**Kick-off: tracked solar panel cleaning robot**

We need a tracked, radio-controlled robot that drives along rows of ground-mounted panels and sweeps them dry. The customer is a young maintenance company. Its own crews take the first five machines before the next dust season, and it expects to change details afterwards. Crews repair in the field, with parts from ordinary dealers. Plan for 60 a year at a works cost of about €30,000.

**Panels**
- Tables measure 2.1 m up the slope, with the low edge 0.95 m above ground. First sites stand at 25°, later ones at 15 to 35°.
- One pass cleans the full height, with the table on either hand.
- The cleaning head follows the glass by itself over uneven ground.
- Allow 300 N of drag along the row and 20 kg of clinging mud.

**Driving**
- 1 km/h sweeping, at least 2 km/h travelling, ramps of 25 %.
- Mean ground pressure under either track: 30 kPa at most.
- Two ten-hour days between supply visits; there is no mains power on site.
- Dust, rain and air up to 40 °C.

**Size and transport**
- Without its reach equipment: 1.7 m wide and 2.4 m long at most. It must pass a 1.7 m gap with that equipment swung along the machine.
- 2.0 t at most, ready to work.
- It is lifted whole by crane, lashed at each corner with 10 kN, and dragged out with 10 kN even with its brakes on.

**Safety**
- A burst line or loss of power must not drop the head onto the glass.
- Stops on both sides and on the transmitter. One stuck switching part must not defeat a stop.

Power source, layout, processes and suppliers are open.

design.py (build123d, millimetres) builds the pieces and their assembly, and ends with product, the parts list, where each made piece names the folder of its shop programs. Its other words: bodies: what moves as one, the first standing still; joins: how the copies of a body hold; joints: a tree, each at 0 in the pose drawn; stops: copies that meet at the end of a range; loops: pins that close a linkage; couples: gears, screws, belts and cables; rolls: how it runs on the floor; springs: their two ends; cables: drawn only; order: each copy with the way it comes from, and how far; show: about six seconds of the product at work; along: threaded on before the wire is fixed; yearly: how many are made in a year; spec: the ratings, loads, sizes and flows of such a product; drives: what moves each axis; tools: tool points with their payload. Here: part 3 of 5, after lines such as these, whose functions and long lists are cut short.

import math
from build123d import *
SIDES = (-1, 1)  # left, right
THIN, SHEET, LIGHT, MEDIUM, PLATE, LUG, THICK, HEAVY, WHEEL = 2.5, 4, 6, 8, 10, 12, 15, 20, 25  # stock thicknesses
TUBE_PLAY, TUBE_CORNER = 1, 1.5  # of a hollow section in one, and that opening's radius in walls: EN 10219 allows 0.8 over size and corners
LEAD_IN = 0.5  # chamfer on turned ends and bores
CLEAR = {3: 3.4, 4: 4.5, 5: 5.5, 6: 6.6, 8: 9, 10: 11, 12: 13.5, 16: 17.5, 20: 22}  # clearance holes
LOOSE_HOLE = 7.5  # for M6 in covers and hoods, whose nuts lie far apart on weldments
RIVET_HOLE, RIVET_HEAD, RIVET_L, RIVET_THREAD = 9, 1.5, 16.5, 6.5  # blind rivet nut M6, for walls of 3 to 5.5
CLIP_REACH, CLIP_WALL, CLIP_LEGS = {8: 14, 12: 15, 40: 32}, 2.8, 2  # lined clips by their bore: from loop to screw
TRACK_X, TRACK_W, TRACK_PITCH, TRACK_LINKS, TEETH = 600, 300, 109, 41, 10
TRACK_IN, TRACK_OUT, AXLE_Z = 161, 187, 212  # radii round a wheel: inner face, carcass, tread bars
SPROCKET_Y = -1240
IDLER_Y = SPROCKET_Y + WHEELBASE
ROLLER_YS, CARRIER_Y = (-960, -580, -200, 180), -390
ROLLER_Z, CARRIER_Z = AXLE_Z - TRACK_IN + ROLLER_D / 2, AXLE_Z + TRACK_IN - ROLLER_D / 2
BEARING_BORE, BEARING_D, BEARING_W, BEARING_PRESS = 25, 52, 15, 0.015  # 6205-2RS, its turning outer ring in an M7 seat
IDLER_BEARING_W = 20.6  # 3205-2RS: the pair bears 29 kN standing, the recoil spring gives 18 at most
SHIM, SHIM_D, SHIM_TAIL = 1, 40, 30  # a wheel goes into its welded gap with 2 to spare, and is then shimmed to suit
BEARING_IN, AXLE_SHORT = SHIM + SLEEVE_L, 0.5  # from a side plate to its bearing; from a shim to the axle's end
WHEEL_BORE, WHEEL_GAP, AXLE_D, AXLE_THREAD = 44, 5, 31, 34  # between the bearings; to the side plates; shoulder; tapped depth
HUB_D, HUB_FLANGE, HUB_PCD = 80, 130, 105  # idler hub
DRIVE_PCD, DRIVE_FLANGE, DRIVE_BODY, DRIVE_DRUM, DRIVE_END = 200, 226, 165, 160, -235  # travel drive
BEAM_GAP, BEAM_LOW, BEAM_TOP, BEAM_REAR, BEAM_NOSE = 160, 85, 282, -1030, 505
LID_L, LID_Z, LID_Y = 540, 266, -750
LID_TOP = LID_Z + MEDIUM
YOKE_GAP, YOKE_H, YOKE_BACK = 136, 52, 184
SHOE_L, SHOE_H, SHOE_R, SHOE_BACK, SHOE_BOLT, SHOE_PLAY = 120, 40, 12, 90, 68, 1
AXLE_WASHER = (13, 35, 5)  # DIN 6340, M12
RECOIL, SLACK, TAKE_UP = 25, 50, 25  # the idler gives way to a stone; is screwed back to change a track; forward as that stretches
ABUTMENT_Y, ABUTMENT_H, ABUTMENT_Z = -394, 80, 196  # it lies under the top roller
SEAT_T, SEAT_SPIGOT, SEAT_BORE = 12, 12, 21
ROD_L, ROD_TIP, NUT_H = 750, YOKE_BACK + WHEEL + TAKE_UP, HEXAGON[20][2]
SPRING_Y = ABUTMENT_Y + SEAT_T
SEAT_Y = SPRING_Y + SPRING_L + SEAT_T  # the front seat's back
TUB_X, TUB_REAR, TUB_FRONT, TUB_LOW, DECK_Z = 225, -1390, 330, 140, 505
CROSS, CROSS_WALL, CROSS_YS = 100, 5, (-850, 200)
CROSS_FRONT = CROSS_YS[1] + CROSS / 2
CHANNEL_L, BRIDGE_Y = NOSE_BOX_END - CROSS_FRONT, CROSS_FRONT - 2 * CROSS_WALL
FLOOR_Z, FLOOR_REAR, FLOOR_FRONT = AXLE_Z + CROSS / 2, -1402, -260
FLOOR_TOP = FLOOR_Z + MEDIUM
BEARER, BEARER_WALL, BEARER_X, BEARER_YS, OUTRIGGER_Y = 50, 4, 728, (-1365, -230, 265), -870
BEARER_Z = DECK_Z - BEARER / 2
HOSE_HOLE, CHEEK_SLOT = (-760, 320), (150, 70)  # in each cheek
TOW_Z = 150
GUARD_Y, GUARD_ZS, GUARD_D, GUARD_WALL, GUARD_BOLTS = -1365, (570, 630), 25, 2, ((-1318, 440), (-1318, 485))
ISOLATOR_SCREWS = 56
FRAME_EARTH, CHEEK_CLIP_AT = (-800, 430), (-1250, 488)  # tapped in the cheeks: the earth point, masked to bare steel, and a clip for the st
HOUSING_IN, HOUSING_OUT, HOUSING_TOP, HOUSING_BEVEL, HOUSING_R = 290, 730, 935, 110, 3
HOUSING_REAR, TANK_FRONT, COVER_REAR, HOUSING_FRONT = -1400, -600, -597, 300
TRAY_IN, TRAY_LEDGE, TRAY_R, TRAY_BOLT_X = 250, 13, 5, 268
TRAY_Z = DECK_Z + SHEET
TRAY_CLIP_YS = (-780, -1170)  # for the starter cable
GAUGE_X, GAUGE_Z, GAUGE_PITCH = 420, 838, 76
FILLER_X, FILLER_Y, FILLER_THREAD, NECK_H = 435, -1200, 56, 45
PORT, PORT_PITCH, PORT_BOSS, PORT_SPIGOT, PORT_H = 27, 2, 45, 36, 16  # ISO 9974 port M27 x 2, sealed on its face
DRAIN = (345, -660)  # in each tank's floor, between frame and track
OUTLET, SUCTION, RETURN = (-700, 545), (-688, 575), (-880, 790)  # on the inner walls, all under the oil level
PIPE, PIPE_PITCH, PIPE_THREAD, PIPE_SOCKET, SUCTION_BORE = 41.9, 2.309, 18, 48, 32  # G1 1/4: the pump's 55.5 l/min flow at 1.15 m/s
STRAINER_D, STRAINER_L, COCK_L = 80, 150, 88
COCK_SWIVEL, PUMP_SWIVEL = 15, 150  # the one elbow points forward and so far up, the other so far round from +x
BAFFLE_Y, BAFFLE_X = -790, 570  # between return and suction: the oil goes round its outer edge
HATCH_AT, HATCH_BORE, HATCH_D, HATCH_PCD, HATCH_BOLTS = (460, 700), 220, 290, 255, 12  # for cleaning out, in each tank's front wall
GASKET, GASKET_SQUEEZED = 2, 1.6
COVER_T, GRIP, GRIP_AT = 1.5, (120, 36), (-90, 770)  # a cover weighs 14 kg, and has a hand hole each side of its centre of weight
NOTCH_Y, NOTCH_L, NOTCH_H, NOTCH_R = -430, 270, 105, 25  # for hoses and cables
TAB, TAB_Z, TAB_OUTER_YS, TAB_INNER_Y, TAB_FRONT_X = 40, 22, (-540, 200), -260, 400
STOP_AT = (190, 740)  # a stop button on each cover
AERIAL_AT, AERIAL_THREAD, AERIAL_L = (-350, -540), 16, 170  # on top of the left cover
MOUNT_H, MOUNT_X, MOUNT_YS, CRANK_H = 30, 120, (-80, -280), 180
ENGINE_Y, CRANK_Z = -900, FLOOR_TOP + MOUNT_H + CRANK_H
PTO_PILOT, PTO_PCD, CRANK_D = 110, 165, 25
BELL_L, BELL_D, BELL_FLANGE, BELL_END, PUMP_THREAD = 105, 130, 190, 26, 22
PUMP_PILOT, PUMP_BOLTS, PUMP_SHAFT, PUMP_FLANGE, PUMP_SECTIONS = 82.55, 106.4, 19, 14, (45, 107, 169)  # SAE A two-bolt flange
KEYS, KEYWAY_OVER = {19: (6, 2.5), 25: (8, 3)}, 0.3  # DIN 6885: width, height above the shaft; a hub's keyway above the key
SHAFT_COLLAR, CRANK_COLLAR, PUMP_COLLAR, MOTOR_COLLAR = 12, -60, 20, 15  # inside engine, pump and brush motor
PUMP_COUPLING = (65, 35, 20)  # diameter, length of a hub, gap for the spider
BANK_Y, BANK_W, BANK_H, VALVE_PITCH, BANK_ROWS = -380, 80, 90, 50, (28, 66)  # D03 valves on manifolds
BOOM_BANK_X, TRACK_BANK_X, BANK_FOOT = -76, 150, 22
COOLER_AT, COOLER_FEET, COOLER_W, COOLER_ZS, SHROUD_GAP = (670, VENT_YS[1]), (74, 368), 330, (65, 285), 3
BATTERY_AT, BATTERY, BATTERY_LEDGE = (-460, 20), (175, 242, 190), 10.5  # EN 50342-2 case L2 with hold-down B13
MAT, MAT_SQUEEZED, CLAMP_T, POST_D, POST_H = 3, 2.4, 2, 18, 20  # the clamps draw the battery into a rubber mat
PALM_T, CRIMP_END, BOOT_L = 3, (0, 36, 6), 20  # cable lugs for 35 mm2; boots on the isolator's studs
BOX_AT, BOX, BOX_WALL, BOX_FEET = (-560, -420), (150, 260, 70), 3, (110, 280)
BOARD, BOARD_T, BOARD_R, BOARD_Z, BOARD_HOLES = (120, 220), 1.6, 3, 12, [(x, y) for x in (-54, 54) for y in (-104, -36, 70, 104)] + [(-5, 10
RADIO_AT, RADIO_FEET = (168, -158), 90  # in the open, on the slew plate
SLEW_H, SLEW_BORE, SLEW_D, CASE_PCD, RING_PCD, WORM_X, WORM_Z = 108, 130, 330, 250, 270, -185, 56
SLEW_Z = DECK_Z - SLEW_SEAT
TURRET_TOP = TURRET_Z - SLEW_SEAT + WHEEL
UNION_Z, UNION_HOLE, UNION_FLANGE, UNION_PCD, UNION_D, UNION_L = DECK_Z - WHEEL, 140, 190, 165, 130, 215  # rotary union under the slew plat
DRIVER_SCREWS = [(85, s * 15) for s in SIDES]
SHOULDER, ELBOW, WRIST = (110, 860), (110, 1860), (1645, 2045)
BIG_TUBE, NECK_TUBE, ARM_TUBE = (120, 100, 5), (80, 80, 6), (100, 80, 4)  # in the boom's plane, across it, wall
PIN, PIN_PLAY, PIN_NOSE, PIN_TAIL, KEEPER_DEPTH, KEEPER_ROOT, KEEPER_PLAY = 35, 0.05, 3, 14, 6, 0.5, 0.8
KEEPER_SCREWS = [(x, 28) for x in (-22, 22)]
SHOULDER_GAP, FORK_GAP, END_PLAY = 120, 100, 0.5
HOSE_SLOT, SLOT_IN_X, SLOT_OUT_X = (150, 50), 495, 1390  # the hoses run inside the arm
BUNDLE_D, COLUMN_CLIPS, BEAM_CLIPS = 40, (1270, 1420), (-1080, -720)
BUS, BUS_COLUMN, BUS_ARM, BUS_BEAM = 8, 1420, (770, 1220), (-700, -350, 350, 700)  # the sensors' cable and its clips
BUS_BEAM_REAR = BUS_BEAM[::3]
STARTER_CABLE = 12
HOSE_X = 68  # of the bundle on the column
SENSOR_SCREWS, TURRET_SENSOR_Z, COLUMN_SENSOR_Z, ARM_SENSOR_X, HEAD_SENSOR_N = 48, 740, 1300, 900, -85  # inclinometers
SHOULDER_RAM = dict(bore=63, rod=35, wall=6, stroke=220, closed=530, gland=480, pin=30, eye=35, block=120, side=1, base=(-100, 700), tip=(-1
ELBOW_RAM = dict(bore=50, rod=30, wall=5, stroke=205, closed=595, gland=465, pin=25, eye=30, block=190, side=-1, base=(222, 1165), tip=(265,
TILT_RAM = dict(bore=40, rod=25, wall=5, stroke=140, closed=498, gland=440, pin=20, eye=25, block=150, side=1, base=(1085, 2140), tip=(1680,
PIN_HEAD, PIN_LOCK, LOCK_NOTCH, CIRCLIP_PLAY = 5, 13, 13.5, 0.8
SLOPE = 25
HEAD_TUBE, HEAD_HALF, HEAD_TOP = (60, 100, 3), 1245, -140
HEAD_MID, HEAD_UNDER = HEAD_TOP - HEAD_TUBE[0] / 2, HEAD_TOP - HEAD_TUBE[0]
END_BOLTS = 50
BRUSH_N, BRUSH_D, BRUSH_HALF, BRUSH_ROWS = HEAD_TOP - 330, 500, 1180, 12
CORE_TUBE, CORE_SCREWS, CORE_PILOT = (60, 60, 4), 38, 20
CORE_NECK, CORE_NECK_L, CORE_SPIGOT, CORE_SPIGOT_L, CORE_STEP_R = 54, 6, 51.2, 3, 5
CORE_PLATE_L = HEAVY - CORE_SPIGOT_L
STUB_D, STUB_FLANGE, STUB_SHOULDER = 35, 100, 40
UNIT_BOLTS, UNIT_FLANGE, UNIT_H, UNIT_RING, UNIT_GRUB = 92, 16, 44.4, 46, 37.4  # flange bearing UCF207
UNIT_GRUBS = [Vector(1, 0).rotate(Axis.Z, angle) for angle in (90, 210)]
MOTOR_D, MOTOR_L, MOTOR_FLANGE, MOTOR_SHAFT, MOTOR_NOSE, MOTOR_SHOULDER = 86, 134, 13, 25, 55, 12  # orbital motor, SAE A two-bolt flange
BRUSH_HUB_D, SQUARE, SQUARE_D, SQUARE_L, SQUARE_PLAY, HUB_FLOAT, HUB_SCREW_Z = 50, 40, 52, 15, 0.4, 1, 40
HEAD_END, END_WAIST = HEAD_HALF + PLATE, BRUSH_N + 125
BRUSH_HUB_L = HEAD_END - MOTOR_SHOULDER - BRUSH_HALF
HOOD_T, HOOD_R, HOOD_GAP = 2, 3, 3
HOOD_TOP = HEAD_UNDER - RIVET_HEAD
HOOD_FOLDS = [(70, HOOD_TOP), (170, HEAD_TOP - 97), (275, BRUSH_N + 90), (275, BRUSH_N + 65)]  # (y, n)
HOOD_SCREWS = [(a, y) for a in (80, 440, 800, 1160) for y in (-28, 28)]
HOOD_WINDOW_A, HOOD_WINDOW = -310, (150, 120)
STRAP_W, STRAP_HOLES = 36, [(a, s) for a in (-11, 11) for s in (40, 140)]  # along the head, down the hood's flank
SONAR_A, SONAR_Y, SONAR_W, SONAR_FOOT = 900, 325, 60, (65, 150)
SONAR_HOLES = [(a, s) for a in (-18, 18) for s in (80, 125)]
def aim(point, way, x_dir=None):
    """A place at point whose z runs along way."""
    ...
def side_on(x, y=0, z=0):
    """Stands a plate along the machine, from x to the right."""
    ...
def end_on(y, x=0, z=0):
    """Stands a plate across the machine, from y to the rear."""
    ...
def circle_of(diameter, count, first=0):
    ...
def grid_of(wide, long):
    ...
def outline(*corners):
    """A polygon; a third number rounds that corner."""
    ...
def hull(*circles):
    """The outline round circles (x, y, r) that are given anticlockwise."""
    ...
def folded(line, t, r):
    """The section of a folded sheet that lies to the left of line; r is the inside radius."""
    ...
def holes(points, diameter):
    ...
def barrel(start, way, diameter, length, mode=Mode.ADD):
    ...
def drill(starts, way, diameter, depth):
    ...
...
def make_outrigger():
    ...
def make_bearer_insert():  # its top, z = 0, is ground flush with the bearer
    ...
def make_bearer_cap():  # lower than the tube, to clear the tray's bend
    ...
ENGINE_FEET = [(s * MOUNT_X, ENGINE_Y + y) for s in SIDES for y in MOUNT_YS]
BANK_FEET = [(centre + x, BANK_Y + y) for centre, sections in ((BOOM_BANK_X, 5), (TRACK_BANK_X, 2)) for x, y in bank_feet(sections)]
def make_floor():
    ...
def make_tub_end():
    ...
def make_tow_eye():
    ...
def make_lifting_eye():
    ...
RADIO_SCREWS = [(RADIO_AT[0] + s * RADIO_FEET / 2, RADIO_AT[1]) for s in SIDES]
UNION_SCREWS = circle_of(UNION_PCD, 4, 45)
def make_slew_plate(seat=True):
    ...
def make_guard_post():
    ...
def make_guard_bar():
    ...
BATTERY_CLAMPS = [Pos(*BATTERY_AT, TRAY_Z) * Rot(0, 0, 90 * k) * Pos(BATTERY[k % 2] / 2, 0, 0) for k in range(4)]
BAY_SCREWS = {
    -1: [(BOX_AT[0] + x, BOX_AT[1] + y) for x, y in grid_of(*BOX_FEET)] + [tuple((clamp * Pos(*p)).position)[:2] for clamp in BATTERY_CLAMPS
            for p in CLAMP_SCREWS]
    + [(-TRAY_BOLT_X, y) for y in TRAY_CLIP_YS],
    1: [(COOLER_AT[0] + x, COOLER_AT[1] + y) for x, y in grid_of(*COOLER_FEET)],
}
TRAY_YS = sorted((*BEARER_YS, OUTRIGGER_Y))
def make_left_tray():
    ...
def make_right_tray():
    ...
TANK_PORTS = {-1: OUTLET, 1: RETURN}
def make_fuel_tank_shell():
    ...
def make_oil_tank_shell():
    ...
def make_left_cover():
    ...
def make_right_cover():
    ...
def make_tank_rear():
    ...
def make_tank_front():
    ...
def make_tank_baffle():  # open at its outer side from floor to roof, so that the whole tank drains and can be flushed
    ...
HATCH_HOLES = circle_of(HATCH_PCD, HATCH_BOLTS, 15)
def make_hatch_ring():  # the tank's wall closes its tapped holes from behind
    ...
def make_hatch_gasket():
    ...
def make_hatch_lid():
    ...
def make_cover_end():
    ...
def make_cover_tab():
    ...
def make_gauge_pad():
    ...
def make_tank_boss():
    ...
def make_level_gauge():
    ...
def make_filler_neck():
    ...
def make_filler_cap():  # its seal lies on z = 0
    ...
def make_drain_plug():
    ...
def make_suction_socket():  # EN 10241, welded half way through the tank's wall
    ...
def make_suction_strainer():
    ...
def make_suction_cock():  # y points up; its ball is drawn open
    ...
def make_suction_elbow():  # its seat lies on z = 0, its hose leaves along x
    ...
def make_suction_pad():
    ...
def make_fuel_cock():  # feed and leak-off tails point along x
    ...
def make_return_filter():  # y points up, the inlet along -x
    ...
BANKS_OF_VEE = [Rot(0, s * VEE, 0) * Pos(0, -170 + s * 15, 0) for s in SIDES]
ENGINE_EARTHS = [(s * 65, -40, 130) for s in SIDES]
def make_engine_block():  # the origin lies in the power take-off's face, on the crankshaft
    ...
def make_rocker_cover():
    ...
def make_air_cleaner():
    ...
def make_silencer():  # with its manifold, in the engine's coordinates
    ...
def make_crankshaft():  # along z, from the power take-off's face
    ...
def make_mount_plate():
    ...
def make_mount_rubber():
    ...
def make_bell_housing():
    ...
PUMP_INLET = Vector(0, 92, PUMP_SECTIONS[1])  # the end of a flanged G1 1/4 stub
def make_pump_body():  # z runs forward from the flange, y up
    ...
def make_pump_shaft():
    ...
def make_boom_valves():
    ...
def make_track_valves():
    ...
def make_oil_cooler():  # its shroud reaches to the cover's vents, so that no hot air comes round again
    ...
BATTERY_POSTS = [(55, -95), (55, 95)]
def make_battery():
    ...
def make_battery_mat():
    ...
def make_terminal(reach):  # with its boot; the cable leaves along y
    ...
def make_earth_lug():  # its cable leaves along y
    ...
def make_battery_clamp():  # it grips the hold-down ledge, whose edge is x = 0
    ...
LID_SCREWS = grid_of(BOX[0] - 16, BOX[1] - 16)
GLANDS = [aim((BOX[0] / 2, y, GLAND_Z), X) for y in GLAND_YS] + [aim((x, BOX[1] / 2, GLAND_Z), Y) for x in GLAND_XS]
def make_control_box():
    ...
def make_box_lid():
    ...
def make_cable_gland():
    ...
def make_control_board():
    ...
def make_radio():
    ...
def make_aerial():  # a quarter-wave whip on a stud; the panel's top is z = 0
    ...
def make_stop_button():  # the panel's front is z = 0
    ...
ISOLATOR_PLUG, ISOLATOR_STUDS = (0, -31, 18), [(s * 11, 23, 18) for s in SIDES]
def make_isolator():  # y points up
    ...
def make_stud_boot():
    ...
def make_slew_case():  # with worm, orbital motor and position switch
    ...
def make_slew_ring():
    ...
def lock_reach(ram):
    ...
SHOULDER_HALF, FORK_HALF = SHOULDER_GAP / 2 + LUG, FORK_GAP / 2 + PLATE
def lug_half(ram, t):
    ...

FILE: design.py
MOTOR_BOLTS = circle_of(PUMP_BOLTS, 2)


def make_end_plate(bore, bolts):  # in (y, n)
    top, side = HEAD_TUBE[1] / 2, UNIT_BOLTS / 2 + 24
    with BuildPart() as plate:
        with BuildSketch():
            add(outline((-top, HEAD_TOP, 8), (-top, END_WAIST, 80), (-side, BRUSH_N + side, 40), (-side, BRUSH_N - side, 18), (side, BRUSH_N - side, 18),
                        (side, BRUSH_N + side, 40), (top, END_WAIST, 80), (top, HEAD_TOP, 8)))
            holes([(s * END_BOLTS / 2, HEAD_MID) for s in SIDES], CLEAR[12])
            holes([(0, BRUSH_N)], bore)
            holes([(y, BRUSH_N + n) for y, n in bolts], CLEAR[12])
        extrude(amount=PLATE)
    return plate.part


def make_head_end_plate():
    return make_end_plate(STUB_D + 10, grid_of(UNIT_BOLTS, UNIT_BOLTS))


def make_motor_plate():  # SAE A
    return make_end_plate(PUMP_PILOT, MOTOR_BOLTS)


def hood_flank(side):
    """The long face of the hood, from its upper fold: x along the head, y down the face, z outward."""
    (y0, n0), (y1, n1) = HOOD_FOLDS[1:3]
    return Plane(origin=(0, side * y0, n0), x_dir=side * X, z_dir=(0, side * (n0 - n1), y1 - y0))


def make_hood(side):  # side: -1 the lower length, 1 the upper; in the head's coordinates
    line = HOOD_FOLDS[::-1] + [(-y, n) for y, n in HOOD_FOLDS]
    with BuildPart() as hood:
        extrude(Plane.YZ.offset(side * HOOD_GAP / 2) * folded(line, HOOD_T, HOOD_R), amount=HEAD_HALF - 2 * HOOD_GAP, dir=side * X)
        drill([(side * a, y, HOOD_TOP) for a, y in HOOD_SCREWS], -Z, LOOSE_HOLE, HOOD_T)
        with BuildSketch(hood_flank(-1), hood_flank(1)):
            with Locations(STRAP_HOLES):
                Circle(CLEAR[6] / 2)
        extrude(amount=-HOOD_T, mode=Mode.SUBTRACT)
        with BuildSketch(*(Pos(side * SONAR_A, 0, 0) * hood_flank(s).location for s in SIDES)):
            with Locations(SONAR_HOLES):
                Circle(CLEAR[6] / 2)
        extrude(amount=-HOOD_T, mode=Mode.SUBTRACT)
        if side < 0:  # shows the operator whether the brush turns
            with BuildSketch(hood_flank(-1)):
                with Locations((-HOOD_WINDOW_A, 16 + HOOD_WINDOW[1] / 2)):
                    RectangleRounded(*HOOD_WINDOW, 35)
            extrude(amount=-HOOD_T, mode=Mode.SUBTRACT)
    return hood.part


def make_lower_hood():
    return make_hood(-1)


def make_upper_hood():
    return make_hood(1)


def make_hood_strap():  # joins the two lengths, over their seam
    with BuildPart() as strap:
        (y0, n0), (y1, n1), (y2, n2) = HOOD_FOLDS[:3]
        line = [(y0 + (y1 - y0) / 10, n0 + (n1 - n0) / 10), (y1, n1), (y2 - (y2 - y1) / 25, n2 - (n2 - n1) / 25)]
        extrude(Plane.YZ * folded(line, HOOD_T, HOOD_R + HOOD_T), amount=STRAP_W / 2, both=True)
        with BuildSketch(hood_flank(1)):
            with Locations(STRAP_HOLES):
                Circle(CLEAR[6] / 2)
        extrude(amount=HOOD_T, mode=Mode.SUBTRACT)
    return strap.part


def make_core_tube():  # its low end stops short of the brush's, so that the hub bears on the sleeve only
    with BuildPart() as tube:
        box_tube(CORE_TUBE, CORE_PLATE_L + HUB_FLOAT - BRUSH_HALF, BRUSH_HALF - CORE_PLATE_L)
    return tube.part


def core_plate(stepped):
    """Its outer face lies on z = 0."""
    steps = [(CORE_TUBE[0], 2 * CORE_TUBE[2], CORE_PLATE_L - CORE_NECK_L if stepped else HEAVY), (CORE_NECK, CORE_STEP_R, CORE_PLATE_L),
             (CORE_SPIGOT, CORE_STEP_R, HEAVY)]
    for across, r, high in steps:
        with BuildSketch() as step:
            RectangleRounded(across, across, r)
        extrude(step.sketch, amount=high)


def make_core_end(stepped=True):
    with BuildPart() as end:
        core_plate(stepped)
        drill([(0, 0, 0)], Z, CORE_PILOT, HEAVY)
        drill([(*p, 0) for p in grid_of(CORE_SCREWS, CORE_SCREWS)], Z, 8, HEAVY)
    return end.part


def make_core_socket(stepped=True):
    with BuildPart() as socket:
        core_plate(stepped)
        with BuildSketch():
            RectangleRounded(SQUARE + SQUARE_PLAY, SQUARE + SQUARE_PLAY, 3)
        extrude(amount=HEAVY, mode=Mode.SUBTRACT)
    return socket.part


STUB_SEAT, STUB_L = HEAD_HALF - UNIT_H - BRUSH_HALF, HEAD_HALF + 2 - BRUSH_HALF  # from the core's end


def make_idle_stub():  # its flange lies on the core's end, z = 0, and holds the brush on
    r, pilot = STUB_D / 2, CORE_PILOT / 2 - 0.02
    with BuildPart() as stub:
        turned((0, -12), (pilot, -12, 1), (pilot, 0), (STUB_FLANGE / 2, 0, 1), (STUB_FLANGE / 2, PLATE, 1), (STUB_SHOULDER / 2, PLATE),
               (STUB_SHOULDER / 2, STUB_SEAT), (r, STUB_SEAT), (r, STUB_L, 1), (0, STUB_L))
        drill([(*p, 0) for p in grid_of(CORE_SCREWS, CORE_SCREWS)], Z, CLEAR[8], PLATE)
    return stub.part


def make_brush_hub():  # its flange, z = 0, holds the brush on; its keyway (DIN 6885) lies toward +x
    bore, (wide, high) = MOTOR_SHAFT / 2, KEYS[MOTOR_SHAFT]
    with BuildPart() as hub:
        turned((bore, -SQUARE_L), (SQUARE_D / 2, -SQUARE_L, 2), (SQUARE_D / 2, 0), (STUB_FLANGE / 2, 0, 1), (STUB_FLANGE / 2, PLATE, 1),
               (BRUSH_HUB_D / 2, PLATE), (BRUSH_HUB_D / 2, BRUSH_HUB_L, 1), (bore, BRUSH_HUB_L, LEAD_IN))
        with BuildSketch():
            Circle(SQUARE_D)
            Rectangle(SQUARE, SQUARE, mode=Mode.SUBTRACT)
        extrude(amount=-SQUARE_L, mode=Mode.SUBTRACT)
        block((0, bore + high + KEYWAY_OVER), (-wide / 2, wide / 2), (-SQUARE_L, BRUSH_HUB_L), mode=Mode.SUBTRACT)
        drill([(0, 0, HUB_SCREW_Z)], Y, 8, BRUSH_HUB_D)
    return hub.part


def make_brush_section():  # rows of bristles on a sleeve with a square bore
    with BuildPart() as brush:
        with BuildSketch():
            Circle(BRUSH_D / 2)
            with PolarLocations(55, BRUSH_ROWS, 15):  # the gaps between the rows, which close toward the tips
                Polygon((0, -6), (BRUSH_D / 2, -0.5), (BRUSH_D / 2, 0.5), (0, 6), align=None, mode=Mode.SUBTRACT)
            RectangleRounded(CORE_TUBE[0] + TUBE_PLAY, CORE_TUBE[1] + TUBE_PLAY, CORE_TUBE[2], mode=Mode.SUBTRACT)
        extrude(amount=BRUSH_HALF)
    return brush.part


def make_unit_housing():  # its back lies on z = 0
    with BuildPart() as housing:
        block((-58.5, 58.5), (-58.5, 58.5), (0, UNIT_FLANGE), 12.5)
        turned((0, UNIT_FLANGE), (44.5, UNIT_FLANGE), (41.5, 34), (0, 34))
        barrel((0, -40, 26), -Y, 7, 12)  # grease nipple
        drill([(0, 0, 9)], Z, 72, 20)
        drill([(0, 0, 0)], Z, 66, 34)
        drill([(*p, 0) for p in grid_of(UNIT_BOLTS, UNIT_BOLTS)], Z, 14, UNIT_FLANGE)
    return housing.part


def make_unit_inner_ring():
    with BuildPart() as ring:
        turned((STUB_D / 2, 1.5), (UNIT_RING / 2, 1.5, 0.6), (UNIT_RING / 2, UNIT_H, 0.6), (STUB_D / 2, UNIT_H))
        for way in UNIT_GRUBS:
            drill([(0, 0, UNIT_GRUB)], way, 8, UNIT_RING)
    return ring.part


MOTOR_PORTS = [(s * 18, 62, 60) for s in SIDES]


def make_brush_motor():  # its flange lies on z = 0, its ports point along y
    r, pilot = MOTOR_D / 2, (PUMP_PILOT - 0.05) / 2
    with BuildPart() as motor:
        with BuildSketch():
            add(hull((PUMP_BOLTS / 2, 0, 13), (0, 0, 48), (-PUMP_BOLTS / 2, 0, 13), (0, 0, 48)))
            holes(MOTOR_BOLTS, CLEAR[12])
        extrude(amount=MOTOR_FLANGE)
        seams = [c for z in (MOTOR_L - 36, MOTOR_L - 18) for c in ((r, z - 1), (r - 1.5, z), (r, z + 1))]  # either side of the gear set
        turned((0, -8), (pilot, -8, 1), (pilot, 0), (r, 0), *seams, (r, MOTOR_L, 5), (0, MOTOR_L))
        block((-32, 32), (0, 52), (35, 85), 4)
        for port in MOTOR_PORTS:
            barrel(port, -Y, 24, 12)
        drill([(0, 0, -8)], Z, MOTOR_SHAFT + 0.1, 100)
        drill([(0, 0, -8)], Z, MOTOR_SHAFT + 4.1, 8)
        drill([(0, 0, MOTOR_COLLAR - 0.1)], Z, MOTOR_SHAFT + 15, SHAFT_COLLAR + 0.2)
    return motor.part


def make_motor_shaft():
    with BuildPart() as shaft:
        keyed_shaft(MOTOR_SHAFT, -MOTOR_NOSE, 91, (5 - MOTOR_NOSE, 37 - MOTOR_NOSE), MOTOR_COLLAR)
        barrel((0, 0, -MOTOR_SHOULDER), Z, MOTOR_SHAFT + 4, MOTOR_SHOULDER - 1)
    return shaft.part


SONAR_FOLDS = [tuple(hood_flank(1).from_local_coords((0, s, 0)))[1:] for s in SONAR_FOOT]  # (y, n)
SONAR_N = SONAR_FOLDS[1][1] + THIN


def make_sonar_bracket():  # it lies on the hood's flank; its tab holds the sensor square to the panel
    with BuildPart() as bracket:
        extrude(Plane.YZ * folded([*SONAR_FOLDS, (SONAR_Y + 27, SONAR_N - THIN)], THIN, HOOD_R), amount=SONAR_W / 2, both=True)
        drill([(0, SONAR_Y, SONAR_N)], -Z, 30.5, THIN)
        with BuildSketch(hood_flank(1)):
            with Locations(SONAR_HOLES):
                Circle(CLEAR[6] / 2)
        extrude(amount=THIN, mode=Mode.SUBTRACT)
    return bracket.part


def make_sonar():  # M30 x 1.5 barrel with its upper nut, which lies on z = 0
    with BuildPart() as sonar:
        turned((0, -40), (15, -40, 1), (15, 35, 3), (7, 35), (7, 55), (0, 55))
        hexagon(36, 0, 5)
    return sonar.part


def make_barrel_nut(d, across):
    with BuildPart() as nut:
        hexagon(across, 0, 5)
        drill([(0, 0, 0)], Z, d, 5)
    return nut.part


# ---------------------------------------------------------------- places
def spread(place, points, z, flip=False):
    """Screw places on a pattern of the given frame, heads toward its +z (or -z)."""
    return [place * Pos(*p, z) * (FLIP if flip else Location()) for p in points]


def pair(gap, t, x=0, z=0, turn=0):
    """Two plates of the boom, gap apart: the rear one, then the front one."""
    return [end_on(y, x, z) * Rot(0, 0, turn) for y in (-gap / 2, gap / 2 + t)]


def ends(place, half):
    """The two ends of something along z, each with z outward."""
    return [place * Pos(0, 0, half), place * FLIP * Pos(0, 0, half)]


def ram_place(ram):
    (x0, z0), (x1, z1) = ram["base"], ram["tip"]
    return Pos(x0, 0, z0) * Rot(0, -math.degrees(math.atan2(z1 - z0, x1 - x0)), 0)


def ram_out(ram):
    return math.dist(ram["base"], ram["tip"]) - ram["closed"]


def ram_range(ram, joint, sense):
    """The joint's angles at the two ends of the stroke; sense: 1 if the angle grows as the rod runs out."""
    a, b = math.dist(joint, ram["base"]), math.dist(joint, ram["tip"])
    angle = lambda out: math.degrees(math.acos((a * a + b * b - (ram["closed"] + out) ** 2) / (2 * a * b)))
    return sorted(sense * (angle(out) - angle(ram_out(ram))) for out in (0, ram["stroke"]))


def ram_eyes(ram):
    """The barrel's eye, then the rod's."""
    return [ram_place(ram), ram_place(ram) * Pos(ram["closed"] + ram_out(ram), 0, 0)]


def pivot(point):
    return end_on(0, *point)


def z_of(place):
    return Plane(place).z_dir


def on_rods(y, way):
    """The same place on the left and the right tension rod."""
    return [aim((s * TRACK_X, y, AXLE_Z), way * Y) for s in SIDES]


def wall_places(y, t=THIN):
    """A housing wall from y forward: left, then right."""
    return [Pos(0, y, 0) * Rot(0, 0, 180) * end_on(0), end_on(y + t)]


DRIVES = [aim((s * TRACK_X, SPROCKET_Y, AXLE_Z), s * X, Y) for s in SIDES]
ROLLERS = [side_on(s * TRACK_X, y, z) for s in SIDES for y, z in (*((y, ROLLER_Z) for y in ROLLER_YS), (CARRIER_Y, CARRIER_Z))]
IDLERS = [aim((s * TRACK_X, IDLER_Y, AXLE_Z), s * X, Y) for s in SIDES]
ROLLER_ENDS = [end for wheel in ROLLERS for end in ends(wheel, BEAM_GAP / 2)]
IDLER_ENDS = [end for wheel in IDLERS for end in ends(wheel, YOKE_GAP / 2)]
WHEEL_ENDS = ROLLER_ENDS + IDLER_ENDS
CHANNELS = [aim((s * TRACK_X + way * (BEAM_GAP / 2 + PLATE), y, AXLE_Z), Y, way * X) for s in SIDES for way, y in ((-s, CROSS_FRONT), (s, BRIDGE_Y))]
BRIDGES = [aim((s * TRACK_X, BRIDGE_Y - HEAVY / 2, 0), -s * Y, s * X) * Pos(0, 0, -HEAVY / 2) for s in SIDES]
SHIM_WAYS = [Z if end.position.Z > AXLE_Z else -Z for end in ROLLER_ENDS] + [Y] * len(IDLER_ENDS)  # the side from which each is slid in
SHIMS = [aim(end.position, z_of(end), z_of(end).cross(way)) * Pos(0, 0, -SHIM) for end, way in zip(WHEEL_ENDS, SHIM_WAYS)]
# On each rod: the yoke's lock nut, a jammed pair before the spring, which also turns the rod, and two behind the abutment
TENSION_NUTS = [(YOKE_BACK, -1), (SEAT_Y + NUT_H, 1), (SEAT_Y, 1), (ABUTMENT_Y - HEAVY, -1), (ABUTMENT_Y - HEAVY - NUT_H, -1)]
LIFTING_EYES = [aim((s * (TUB_X + PLATE + LUG / 2), y, 0), way * X, way * Y) * Pos(0, 0, -LUG / 2) for s in SIDES for y, way in ((TUB_REAR, -1), (TUB_FRONT, 1))]
INSERTS = [Pos(s * TRAY_BOLT_X, y, DECK_Z) for s in SIDES for y in TRAY_YS]
BEARER_ENDS = [aim((s * BEARER_X, y, BEARER_Z), s * X, Y) for s in SIDES for y in TRAY_YS]
TABS = [place for s in SIDES for place in (
    *(aim((s * (HOUSING_OUT - COVER_T), y, TRAY_Z + TAB / 2), s * X, s * Y) for y in TAB_OUTER_YS),
    aim((s * (HOUSING_IN + COVER_T), TAB_INNER_Y, TRAY_Z + TAB / 2), -s * X, -s * Y),
    aim((s * TAB_FRONT_X, HOUSING_FRONT - COVER_T, TRAY_Z + TAB / 2), Y, -X))]
GRIPS = [aim((s * x, *GRIP_AT), s * X, Y) for s in SIDES for x in (HOUSING_IN, HOUSING_OUT - COVER_T)]
BOSSES = [aim((s * HOUSING_IN, *TANK_PORTS[s]), -s * X, -Y) for s in SIDES] + [aim((s * DRAIN[0], DRAIN[1], DECK_Z), -Z, X) for s in SIDES]
FUEL_COCK, FILTER, *DRAIN_PLUGS = (boss * Pos(0, 0, PORT_H) for boss in BOSSES)
SUCTION_SOCKET = aim((HOUSING_IN, *SUCTION), -X, -Y)

SUCTION_COCK, STRAINER = ends(SUCTION_SOCKET, PIPE_SOCKET / 2)
HATCHES = [aim((s * HATCH_AT[0], TANK_FRONT, HATCH_AT[1]), Y, X) for s in SIDES]
GAUGES = [end_on(HOUSING_REAR, s * GAUGE_X, GAUGE_Z) for s in SIDES]
ENGINE = Pos(0, ENGINE_Y, CRANK_Z)
CRANK = aim((0, ENGINE_Y, CRANK_Z), Y, -X)
PUMP = CRANK * Pos(0, 0, BELL_L)
SUCTION_ELBOWS = [aim((SUCTION_COCK * Pos(0, 0, COCK_L)).position, -X, Y.rotate(Axis.X, COCK_SWIVEL)),
                  aim((PUMP * Pos(PUMP_INLET)).position, Z, X.rotate(Axis.Z, PUMP_SWIVEL))]
EARTH_LUGS = [ENGINE * Pos(*p) for p in ENGINE_EARTHS] + [aim((TUB_X, *FRAME_EARTH), -X, -Y)]  # battery lead, and the two ends of the strap
CHEEK_CLIP = aim((-TUB_X, *CHEEK_CLIP_AT), X, -Z)
BOOM_BANK, TRACK_BANK = Pos(BOOM_BANK_X, BANK_Y, FLOOR_TOP), Pos(TRACK_BANK_X, BANK_Y, FLOOR_TOP)
COOLER, MAT_PLACE, CONTROL = (Pos(*p, TRAY_Z) for p in (COOLER_AT, BATTERY_AT, BOX_AT))
BATTERY_PLACE, RADIO = MAT_PLACE * Pos(0, 0, MAT_SQUEEZED), Pos(*RADIO_AT, DECK_Z)
TERMINALS = [(BATTERY_PLACE * Pos(*post, BATTERY[2] - POST_H + 2) * Rot(0, 0, turn), reach) for post, turn, reach in zip(BATTERY_POSTS, (180, -135), (50, 25))]
STOPS = [aim((s * HOUSING_OUT, *STOP_AT), s * X) for s in SIDES]
AERIAL = Pos(*AERIAL_AT, HOUSING_TOP)
ISOLATOR = end_on(BEARER_YS[0] - BEARER / 2 - RIVET_HEAD, 0, BEARER_Z)
SLEW, UNION = Pos(0, 0, SLEW_Z), Pos(0, 0, UNION_Z)
COLUMN = Pos(SHOULDER[0], 0, 0)
ARM = Pos(0, 0, WRIST[1]) * Rot(0, 90, 0)
HEAD = Pos(WRIST[0], 0, WRIST[1]) * Rot(0, -SLOPE, 0)
BEAM = HEAD * Pos(0, 0, HEAD_MID) * Rot(0, 90, 0)
BRUSH = HEAD * side_on(0, 0, BRUSH_N)
BRUSH_ENDS = [BRUSH * Rot(0, 180, 0), BRUSH]  # low end, high end; y is square to the panel
MOTOR, BRUSH_HUB = BRUSH_ENDS[0] * Pos(0, 0, HEAD_END), BRUSH_ENDS[0] * Pos(0, 0, BRUSH_HALF)
UNIT = BRUSH * Pos(0, 0, HEAD_HALF) * FLIP
SONAR_BRACKETS = [HEAD * Pos(s * SONAR_A, 0, 0) * Rot(0, 0, turn) for turn in (0, 180) for s in SIDES]  # front pair, rear pair
SONARS = [bracket * Pos(0, SONAR_Y, SONAR_N) for bracket in SONAR_BRACKETS]
STRAPS = [HEAD * Rot(0, 0, 180), HEAD]
PINS = [(pivot(SHOULDER), SHOULDER_GAP, SHOULDER_HALF), (pivot(ELBOW), FORK_GAP, FORK_HALF), (HEAD * end_on(0), FORK_GAP, FORK_HALF)]
RAM_PINS = [(pivot(ram[end]) * Rot(0, 0, turn), half, ram) for ram, end, half, turn in (
    (SHOULDER_RAM, "base", lug_half(SHOULDER_RAM, LUG), 0), (SHOULDER_RAM, "tip", lug_half(SHOULDER_RAM, LUG), 90),
    (ELBOW_RAM, "base", lug_half(ELBOW_RAM, LUG), -90), (ELBOW_RAM, "tip", FORK_HALF, -90),
    (TILT_RAM, "base", lug_half(TILT_RAM, PLATE), 0), (TILT_RAM, "tip", FORK_HALF, 0))]
CIRCLIPS = [place * Pos(0, 0, -half - CIRCLIP_PLAY - 0.05) * FLIP for place, half, _ in RAM_PINS]
NIPPLES = [place * Pos(0, 0, half + PIN_NOSE) for place, _, half in PINS] + [
    eye * aim((0, 0, ram["side"] * ram["pin"]), ram["side"] * Z, X) for ram in (SHOULDER_RAM, ELBOW_RAM, TILT_RAM) for eye in ram_eyes(ram)]
ON_RIVET = Pos(0, 0, RIVET_HEAD)
HOSE_CLIPS = [aim((HOSE_X + CLIP_REACH[BUNDLE_D], -BIG_TUBE[1] / 2, z), -Y, X) * ON_RIVET
              for z in COLUMN_CLIPS] + [HEAD * aim((a, CLIP_REACH[BUNDLE_D], HEAD_TOP), Z, Y) * ON_RIVET for a in BEAM_CLIPS]
BUS_CLIPS = [tube * aim((CLIP_REACH[BUS], size[1] / 2, z), Y, X) * ON_RIVET for tube, size, zs in ((COLUMN, BIG_TUBE, [BUS_COLUMN]), (ARM, ARM_TUBE, BUS_ARM))
             for z in zs] + [BEAM * aim((0, HEAD_TUBE[1] / 2, a), Y, X) * ON_RIVET for a in BUS_BEAM]
REAR_CLIPS = [BEAM * aim((0, -HEAD_TUBE[1] / 2, a), -Y, X) * ON_RIVET for a in BUS_BEAM_REAR]
BOOM_CLIPS = HOSE_CLIPS + BUS_CLIPS + REAR_CLIPS
TRAY_CLIPS = [aim((-TRAY_BOLT_X, y, TRAY_Z), Z, -X) for y in TRAY_CLIP_YS]
HOOD_SEATS = [HEAD * Pos(s * a, y, HOOD_TOP) * FLIP for s in SIDES for a, y in HOOD_SCREWS]
RIVET_NUTS = [seat * Pos(0, 0, -RIVET_HEAD) for seat in spread(ISOLATOR, circle_of(ISOLATOR_SCREWS, 2), 0) + BOOM_CLIPS + HOOD_SEATS]
CLINCH_NUTS = [Pos(*p, DECK_Z) * FLIP for s in SIDES for p in BAY_SCREWS[s]]
ARM_TRIMS = [ARM * aim((0, s * ARM_TUBE[1] / 2, x), -s * Y, Z) for x, s in ((SLOT_IN_X, -1), (SLOT_OUT_X, -1), (SLOT_OUT_X, 1))]
SENSORS = [COLUMN * aim((0, BIG_TUBE[1] / 2, COLUMN_SENSOR_Z), Y, -X), ARM * aim((0, ARM_TUBE[1] / 2, ARM_SENSOR_X), Y, -X),
           HEAD * aim((0, FORK_HALF, HEAD_SENSOR_N), Y, Z), aim((SHOULDER[0], SHOULDER_HALF, TURRET_SENSOR_Z), Y, Z)]
JAWS = CRANK * Pos(0, 0, 6)
HUBS = [(JAWS, CRANK_D), (JAWS * Pos(0, 0, 2 * PUMP_COUPLING[1] + PUMP_COUPLING[2]) * FLIP, PUMP_SHAFT)]

# Fasteners: piece -> (standard, thread, length, places). Every screw that has no lock nut goes in with medium thread locker.
FASTENERS = {
    "Roller bolt": ("ISO4017", 12, 35, [end * Pos(0, 0, PLATE) for end in ROLLER_ENDS]),
    "Idler bolt": ("ISO4017", 12, 30, [end * Pos(0, 0, 2 * PLATE + AXLE_WASHER[2]) for end in IDLER_ENDS]),
    "Shoe bolt": ("ISO4017", 10, 20, [end * Pos(-SHOE_BOLT, 0, 2 * PLATE) for end in IDLER_ENDS]),
    "Idler screw": ("ISO4762", 10, 40, [p for idler in IDLERS for p in spread(idler, circle_of(HUB_PCD, 6, 30), WHEEL / 2)]),
    "Drive screw": ("ISO4762", 12, 45, [p for drive in DRIVES for p in spread(drive, DRIVE_SCREWS, -BEAM_GAP / 2 - PLATE - THICK, True)]),
    "Sprocket screw": ("ISO4762", 12, 45, [p for drive in DRIVES for p in spread(drive, circle_of(DRIVE_PCD, 8), WHEEL / 2)]),
    "Tension nut": ("ISO4032", 20, 0, [on_rods(*nut)[k] for k in (0, 1) for nut in TENSION_NUTS]),
    "Stop nut": ("ISO7040", 20, 0, on_rods(SPRING_Y + SEAT_SPIGOT + RECOIL, 1)),
    "Tray bolt": ("ISO4017", 10, 16, [insert * Pos(0, 0, SHEET) for insert in INSERTS]),
    "Skirt bolt": ("ISO4017", 10, 16, [end * Pos(0, 0, PLATE + SHEET) for end in BEARER_ENDS]),
    "Gauge bolt": ("hollow", 10, 30, [p for gauge in GAUGES for p in spread(gauge, [(0, s * GAUGE_PITCH / 2) for s in SIDES], 14)]),
    "Hatch bolt": ("ISO4017", 8, 16, [p for hatch in HATCHES for p in spread(hatch, HATCH_HOLES, LUG + GASKET_SQUEEZED + SHEET)]),
    "Cover screw": ("ISO7380", 6, 10, [tab * Pos(0, TAB_Z - TAB / 2, COVER_T) for tab in TABS]),
    "Guard bolt": ("ISO4017", 8, 20, [aim((s * (TUB_X - MEDIUM), *p), -s * X) for s in SIDES for p in GUARD_BOLTS]),
    "Mount nut": ("ISO7040", 10, 0, [Pos(*p, FLOOR_Z) * FLIP for p in ENGINE_FEET]),
    "Bell screw": ("ISO4762", 10, 30, spread(CRANK, circle_of(PTO_PCD, 4, 45), LUG)),
    "Pump screw": ("ISO4762", 10, 30, spread(PUMP, circle_of(PUMP_BOLTS, 2), PUMP_FLANGE)),
    "Bank screw": ("ISO4762", 8, 16, [Pos(*p, FLOOR_TOP + MEDIUM) for p in BANK_FEET]),
    "Bay screw": ("ISO4762", 6, 12, [Pos(*p, TRAY_Z + t)
                                     for p, t in zip(BAY_SCREWS[-1] + BAY_SCREWS[1], [BOX_WALL] * 4 + [CLAMP_T] * 8 + [CLIP_LEGS] * 2 + [SHEET] * 4)]),
    "Radio screw": ("ISO4762", 6, 12, spread(Location(), RADIO_SCREWS, DECK_Z + SHEET)),
    "Board screw": ("ISO4762", 3, 8, spread(CONTROL, BOARD_HOLES, BOARD_Z + BOARD_T)),
    "Lid screw": ("ISO4762", 4, 16, spread(CONTROL, LID_SCREWS, BOX[2] + SHEET)),
    "Isolator screw": ("ISO4762", 6, 25, spread(ISOLATOR, circle_of(ISOLATOR_SCREWS, 2), LIGHT)),
    "Earth bolt": ("ISO4017", 8, 16, [lug * Pos(0, 0, PALM_T) for lug in EARTH_LUGS]),
    "Cheek clip screw": ("ISO4762", 6, 12, [CHEEK_CLIP * Pos(0, 0, CLIP_LEGS)]),
    "Slew bolt": ("ISO4017", 16, 45, spread(UNION, circle_of(CASE_PCD, 8, 22.5), 0, True)),
    "Union screw": ("ISO4762", 10, 30, spread(UNION, UNION_SCREWS, -THICK, True)),
    "Driver screw": ("ISO4762", 8, 20, spread(Location(), DRIVER_SCREWS, TURRET_TOP + LIGHT)),
    "Turret screw": ("ISO4762", 16, 45, spread(Location(), circle_of(RING_PCD, 8), TURRET_TOP)),
    "Keeper bolt": ("ISO4017", 8, 16, [p for place, _, half in PINS for p in spread(place, KEEPER_SCREWS, -half - LIGHT, True)]),
    "Pin screw": ("ISO4762", 8, 10, [place * Pos(0, -lock_reach(ram), half) for place, half, ram in RAM_PINS]),
    "Clip screw": ("ISO7380", 6, 20, [clip * Pos(0, 0, CLIP_LEGS) for clip in BOOM_CLIPS]),
    "Sensor screw": ("ISO4762", 4, 10, [p for sensor in SENSORS for p in spread(sensor, circle_of(SENSOR_SCREWS, 2), SHEET)]),
    "End plate bolt": ("ISO4017", 12, 25, [p for end in BRUSH_ENDS for p in spread(end, [(s * END_BOLTS / 2, HEAD_MID - BRUSH_N) for s in SIDES], HEAD_END)]),
    "Unit bolt": ("ISO4017", 12, 45, spread(BRUSH, grid_of(UNIT_BOLTS, UNIT_BOLTS), HEAD_END)),
    "Unit nut": ("ISO7040", 12, 0, spread(UNIT, grid_of(UNIT_BOLTS, UNIT_BOLTS), UNIT_FLANGE)),
    "Set screw": ("ISO4026", 6, 8, [hub * aim((0, bore / 2 + 8, PUMP_COUPLING[1] / 2), Y) for hub, bore in HUBS]),
    "Unit grub": ("ISO4026", 8, 8, [UNIT * aim(way * (STUB_D / 2 + 8) + UNIT_GRUB * Z, way) for way in UNIT_GRUBS]),
    "Stub screw": ("ISO4762", 8, 25, spread(BRUSH, grid_of(CORE_SCREWS, CORE_SCREWS), BRUSH_HALF + PLATE)),
    "Hub screw": ("ISO4026", 8, 12, [BRUSH_HUB * aim((0, MOTOR_SHAFT / 2 + 12, HUB_SCREW_Z), Y)]),
    "Motor screw": ("ISO4762", 12, 45, spread(MOTOR, MOTOR_BOLTS, MOTOR_FLANGE)),
    "Motor nut": ("ISO7040", 12, 0, spread(MOTOR, MOTOR_BOLTS, -PLATE, True)),
    "Hood screw": ("ISO7380", 6, 20, [seat * Pos(0, 0, HOOD_T) for seat in HOOD_SEATS]),
    "Strap screw": ("ISO7380", 6, 12, [p for strap in STRAPS for p in spread(strap * hood_flank(1).location, STRAP_HOLES, HOOD_T)]),
    "Strap nut": ("ISO7040", 6, 0, [p for strap in STRAPS for p in spread(strap * hood_flank(1).location, STRAP_HOLES, -HOOD_T, True)]),
    "Sonar screw": ("ISO7380", 6, 12, [p for bracket in SONAR_BRACKETS for p in spread(bracket * hood_flank(1).location, SONAR_HOLES, THIN)]),
    "Sonar screw nut": ("ISO7040", 6, 0, [p for bracket in SONAR_BRACKETS for p in spread(bracket * hood_flank(1).location, SONAR_HOLES, -HOOD_T, True)]),
}


def copies(part, places):
    return [place * part for place in places]


def fasteners(name):
    standard, d, length, places = FASTENERS[name]
    make = {"ISO4017": lambda: make_hex_bolt(d, length), "ISO4762": lambda: make_cap_screw(d, length), "ISO7380": lambda: make_button_screw(length),
            "ISO4026": lambda: make_set_screw(d, length),
            "ISO7040": lambda: make_nut(d), "ISO4032": lambda: make_nut(d, False), "hollow": lambda: make_hollow_bolt(d, length)}
    return copies(make[standard](), places)


if __name__ == "__main__":
    idler_bearings = [end * Pos(0, 0, -BEARING_IN - IDLER_BEARING_W) for end in IDLER_ENDS]
    mounts = [Pos(*p, FLOOR_TOP) for p in ENGINE_FEET]
    assembly = Compound(children=[
        # frame
        *copies(make_frame_cheek(), [side_on(-TUB_X - PLATE), side_on(TUB_X)]),  # Frame cheek
        *copies(make_cross_tube(), [side_on(0, y, AXLE_Z) for y in CROSS_YS]),  # Cross tube
        side_on(0, BEARER_YS[0], BEARER_Z) * make_rear_bearer(),  # Rear bearer-1
        *copies(make_bearer(), [side_on(0, y, BEARER_Z) for y in BEARER_YS[1:]]),  # Bearer
        *copies(make_outrigger(), [aim((0, OUTRIGGER_Y, BEARER_Z), s * X, s * Y) for s in SIDES]),  # Outrigger
        *copies(make_bearer_cap(), BEARER_ENDS),  # Bearer cap
        *copies(make_bearer_insert(), INSERTS),  # Bearer insert
        Pos(0, 0, FLOOR_Z) * make_floor(),  # Floor-1
        *copies(make_tub_end(), [end_on(y, 0, (TUB_LOW + FLOOR_Z) / 2) for y in (TUB_REAR + PLATE, TUB_FRONT)]),  # Tub end
        Pos(0, TUB_REAR, TOW_Z) * make_tow_eye(),  # Tow eye-1
        *copies(make_lifting_eye(), LIFTING_EYES),  # Lifting eye
        UNION * make_slew_plate(),  # Slew plate-1
        *copies(make_inner_beam_plate(), [side_on(s * (TRACK_X - BEAM_GAP / 2 - PLATE / 2) - PLATE / 2) for s in SIDES]),  # Inner beam plate
        *copies(make_outer_beam_plate(), [side_on(s * (TRACK_X + BEAM_GAP / 2 + PLATE / 2) - PLATE / 2) for s in SIDES]),  # Outer beam plate
        *copies(make_drive_doubler(), [side_on(s * (TRACK_X - BEAM_GAP / 2 - PLATE - THICK / 2) - THICK / 2) for s in SIDES]),  # Drive doubler
        *copies(make_beam_lid(), [Pos(-TRACK_X, LID_Y, LID_TOP) * Rot(0, 180, 0), Pos(TRACK_X, LID_Y, LID_Z)]),  # Beam lid
        *copies(make_nose_lid(), [Pos(s * TRACK_X, 0, LID_Z) for s in SIDES]),  # Nose lid
        *copies(make_guide_channel(), CHANNELS),  # Guide channel
        *copies(make_beam_bridge(), BRIDGES),  # Beam bridge
        *copies(make_spring_abutment(), [end_on(ABUTMENT_Y, s * TRACK_X, ABUTMENT_Z) for s in SIDES]),  # Spring abutment
        *copies(make_edge_trim(*CHEEK_SLOT, PLATE), [side_on(x, *HOSE_HOLE) for x in (-TUB_X - PLATE, TUB_X)]),  # Cheek trim
        *copies(make_guard_post(), [side_on(-TUB_X), side_on(TUB_X - MEDIUM)]),  # Guard post
        *copies(make_guard_bar(), [side_on(-TUB_X, GUARD_Y, z) for z in GUARD_ZS]),  # Guard bar
        *fasteners("Guard bolt"),  # Guard bolt
        # running gear
        *copies(make_track(), [side_on(s * TRACK_X, SPROCKET_Y, AXLE_Z) for s in SIDES]),  # Track
        *copies(make_drive_case(), DRIVES),  # Travel drive case
        *copies(make_drive_hub(), DRIVES),  # Travel drive hub
        *copies(make_sprocket(), [drive * Pos(0, 0, -WHEEL / 2) for drive in DRIVES]),  # Sprocket
        *fasteners("Drive screw"),  # Drive screw
        *fasteners("Sprocket screw"),  # Sprocket screw
        *copies(make_roller(), ROLLERS),  # Roller
        *copies(make_roller_axle(), ROLLERS),  # Roller axle
        *copies(make_idler_hub(), IDLERS),  # Idler hub
        *copies(make_idler_disc(), [idler * Pos(0, 0, -WHEEL / 2) for idler in IDLERS]),  # Idler disc
        *copies(make_idler_axle(), IDLERS),  # Idler axle
        *copies(make_idler_spacer(), IDLERS),  # Idler spacer
        *copies(make_ring(BEARING_BORE, 33.6, BEARING_W), [end * Pos(0, 0, -BEARING_IN - BEARING_W) for end in ROLLER_ENDS]),  # Bearing inner ring
        *copies(make_ring(33.7, BEARING_D, BEARING_W), [end * Pos(0, 0, -BEARING_IN - BEARING_W) for end in ROLLER_ENDS]),  # Bearing outer ring
        *copies(make_ring(BEARING_BORE, 33.6, IDLER_BEARING_W), idler_bearings),  # Idler bearing inner ring
        *copies(make_ring(33.7, BEARING_D, IDLER_BEARING_W), idler_bearings),  # Idler bearing outer ring
        *copies(make_shaft_seal(), [end * Pos(0, 0, -WHEEL_GAP - 1) * FLIP for end in WHEEL_ENDS]),  # Shaft seal
        *copies(make_seal_sleeve(), [end * Pos(0, 0, -BEARING_IN) for end in WHEEL_ENDS]),  # Seal sleeve
        *copies(make_axle_shim(), SHIMS[:len(ROLLER_ENDS)]),  # Axle shim
        *copies(make_idler_shim(), SHIMS[len(ROLLER_ENDS):]),  # Idler shim
        *copies(make_ring(*AXLE_WASHER), [end * Pos(0, 0, 2 * PLATE) for end in IDLER_ENDS]),  # Idler washer
        *fasteners("Roller bolt"),  # Roller bolt
        *fasteners("Idler bolt"),  # Idler bolt
        *fasteners("Idler screw"),  # Idler screw
        *copies(make_yoke_arm(), IDLER_ENDS),  # Yoke arm
        *copies(make_yoke_shoe(), [end * Pos(SHOE_L / 2 - SHOE_BACK, 0, PLATE) for end in IDLER_ENDS]),  # Yoke shoe
        *fasteners("Shoe bolt"),  # Shoe bolt
        *copies(make_yoke_back(), [end_on(YOKE_BACK + WHEEL, s * TRACK_X, AXLE_Z) for s in SIDES]),  # Yoke back
        *copies(make_tension_rod(), on_rods(ROD_TIP, 1)),  # Tension rod
        *copies(make_spring_seat(), on_rods(SEAT_Y, -1) + on_rods(ABUTMENT_Y, 1)),  # Spring seat
        *copies(make_recoil_spring(), on_rods(SPRING_Y, 1)),  # Recoil spring
        *fasteners("Tension nut"),  # Tension nut
        *fasteners("Stop nut"),  # Stop nut
        # side housings
        make_left_tray(),  # Left tray-1
        make_right_tray(),  # Right tray-1
        make_fuel_tank_shell(),  # Fuel tank shell-1
        make_oil_tank_shell(),  # Oil tank shell-1
        *copies(make_tank_rear(), wall_places(HOUSING_REAR)),  # Tank rear
        *copies(make_tank_baffle(), wall_places(BAFFLE_Y)),  # Tank baffle
        *copies(make_tank_front(), wall_places(TANK_FRONT - THIN)),  # Tank front
        *copies(make_gauge_pad(), [gauge * Pos(0, 0, -THIN - PLATE) for gauge in GAUGES]),  # Gauge pad
        *copies(make_level_gauge(), GAUGES),  # Level gauge
        *fasteners("Gauge bolt"),  # Gauge bolt
        *copies(make_filler_neck(), [Pos(s * FILLER_X, FILLER_Y, HOUSING_TOP) for s in SIDES]),  # Filler neck
        Pos(-FILLER_X, FILLER_Y, HOUSING_TOP + NECK_H) * make_filler_cap(),  # Fuel cap-1
        Pos(FILLER_X, FILLER_Y, HOUSING_TOP + NECK_H) * make_filler_cap(),  # Breather cap-1
        *copies(make_tank_boss(), BOSSES),  # Tank boss
        *copies(make_drain_plug(), DRAIN_PLUGS),  # Drain plug
        FUEL_COCK * make_fuel_cock(),  # Fuel cock-1
        SUCTION_SOCKET * make_suction_socket(),  # Suction socket-1
        STRAINER * make_suction_strainer(),  # Suction strainer-1
        SUCTION_COCK * make_suction_cock(),  # Suction cock-1
        SUCTION_SOCKET * make_suction_pad(),  # Suction pad-1
        *copies(make_suction_elbow(), SUCTION_ELBOWS),  # Suction elbow
        FILTER * make_return_filter(),  # Return filter-1
        *copies(make_hatch_ring(), HATCHES),  # Hatch ring
        *copies(make_hatch_gasket(), [hatch * Pos(0, 0, LUG) for hatch in HATCHES]),  # Hatch gasket
        *copies(make_hatch_lid(), [hatch * Pos(0, 0, LUG + GASKET_SQUEEZED) for hatch in HATCHES]),  # Hatch lid
        *fasteners("Hatch bolt"),  # Hatch bolt
        *fasteners("Tray bolt"),  # Tray bolt
        *copies(make_clinch_nut(), CLINCH_NUTS),  # Clinch nut
        *fasteners("Skirt bolt"),  # Skirt bolt
        make_left_cover(),  # Left cover-1
        make_right_cover(),  # Right cover-1
        *copies(make_cover_end(), wall_places(HOUSING_FRONT - COVER_T, COVER_T)),  # Cover end
        *copies(make_cover_tab(), [tab * Pos(0, 0, -LIGHT) for tab in TABS]),  # Cover tab
        *copies(make_edge_trim(NOTCH_L, 2 * NOTCH_H, COVER_T, NOTCH_R), [side_on(x, NOTCH_Y, TRAY_Z) for x in (-HOUSING_IN - COVER_T, HOUSING_IN)]),  # Cover trim
        *copies(make_edge_trim(*GRIP, COVER_T), GRIPS),  # Grip trim
        *fasteners("Cover screw"),  # Cover screw
        # power unit
        ENGINE * make_engine_block(),  # Engine block-1
        *copies(make_rocker_cover(), [ENGINE * bank * Pos(0, 0, 300) for bank in BANKS_OF_VEE]),  # Rocker cover
        ENGINE * Pos(0, -300, 265) * make_air_cleaner(),  # Air cleaner-1
        ENGINE * make_silencer(),  # Silencer-1
        CRANK * make_crankshaft(),  # Crankshaft-1
        *copies(make_mount_plate(), [place for mount in mounts for place in (mount, mount * Pos(0, 0, MOUNT_H) * FLIP)]),  # Mount plate
        *copies(make_mount_rubber(), mounts),  # Mount rubber
        *fasteners("Mount nut"),  # Mount nut
        CRANK * make_bell_housing(),  # Bell housing-1
        *fasteners("Bell screw"),  # Bell screw
        HUBS[0][0] * make_coupling_hub(*PUMP_COUPLING, CRANK_D, 0),  # Engine hub-1
        JAWS * Pos(0, 0, PUMP_COUPLING[1]) * make_coupling_spider(*PUMP_COUPLING[::2]),  # Pump spider-1
        HUBS[1][0] * make_coupling_hub(*PUMP_COUPLING, PUMP_SHAFT, 45),  # Pump hub-1
        *fasteners("Set screw"),  # Set screw
        PUMP * make_pump_body(),  # Pump body-1
        PUMP * make_pump_shaft(),  # Pump shaft-1
        *fasteners("Pump screw"),  # Pump screw
        BOOM_BANK * make_boom_valves(),  # Boom valve bank-1
        TRACK_BANK * make_track_valves(),  # Track valve bank-1
        *fasteners("Bank screw"),  # Bank screw
        COOLER * make_oil_cooler(),  # Oil cooler-1
        # electrics
        BATTERY_PLACE * make_battery(),  # Battery-1
        MAT_PLACE * make_battery_mat(),  # Battery mat-1
        TERMINALS[0][0] * make_terminal(TERMINALS[0][1]),  # Fused terminal-1
        TERMINALS[1][0] * make_terminal(TERMINALS[1][1]),  # Earth terminal-1

        *copies(make_clip(STARTER_CABLE), [*TRAY_CLIPS, CHEEK_CLIP]),  # Starter cable clip
        *fasteners("Cheek clip screw"),  # Cheek clip screw
        *copies(make_earth_lug(), EARTH_LUGS),  # Earth lug
        *fasteners("Earth bolt"),  # Earth bolt
        *copies(make_battery_clamp(), BATTERY_CLAMPS),  # Battery clamp
        CONTROL * make_control_box(),  # Control box-1
        CONTROL * Pos(0, 0, BOX[2]) * make_box_lid(),  # Control box lid-1
        CONTROL * Pos(0, 0, BOARD_Z) * make_control_board(),  # Control board-1
        *copies(make_cable_gland(), [CONTROL * gland for gland in GLANDS]),  # Cable gland
        *fasteners("Board screw"),  # Board screw
        *fasteners("Lid screw"),  # Lid screw
        RADIO * make_radio(),  # Radio receiver-1
        *fasteners("Radio screw"),  # Radio screw
        *fasteners("Bay screw"),  # Bay screw
        AERIAL * make_aerial(),  # Aerial-1
        AERIAL * Pos(0, 0, -COVER_T) * FLIP * make_barrel_nut(AERIAL_THREAD, 22),  # Aerial nut-1
        *copies(make_stop_button(), STOPS),  # Stop button
        *copies(make_barrel_nut(22, 27), [stop * Pos(0, 0, -COVER_T) * FLIP for stop in STOPS]),  # Stop button nut
        ISOLATOR * make_isolator(),  # Battery isolator-1
        *fasteners("Isolator screw"),  # Isolator screw
        *copies(make_stud_boot(), [ISOLATOR * aim(root, Y) for root in ISOLATOR_STUDS]),  # Stud boot
        # turret
        SLEW * make_slew_case(),  # Slew drive case-1
        SLEW * make_slew_ring(),  # Slew drive ring-1
        *fasteners("Slew bolt"),  # Slew bolt
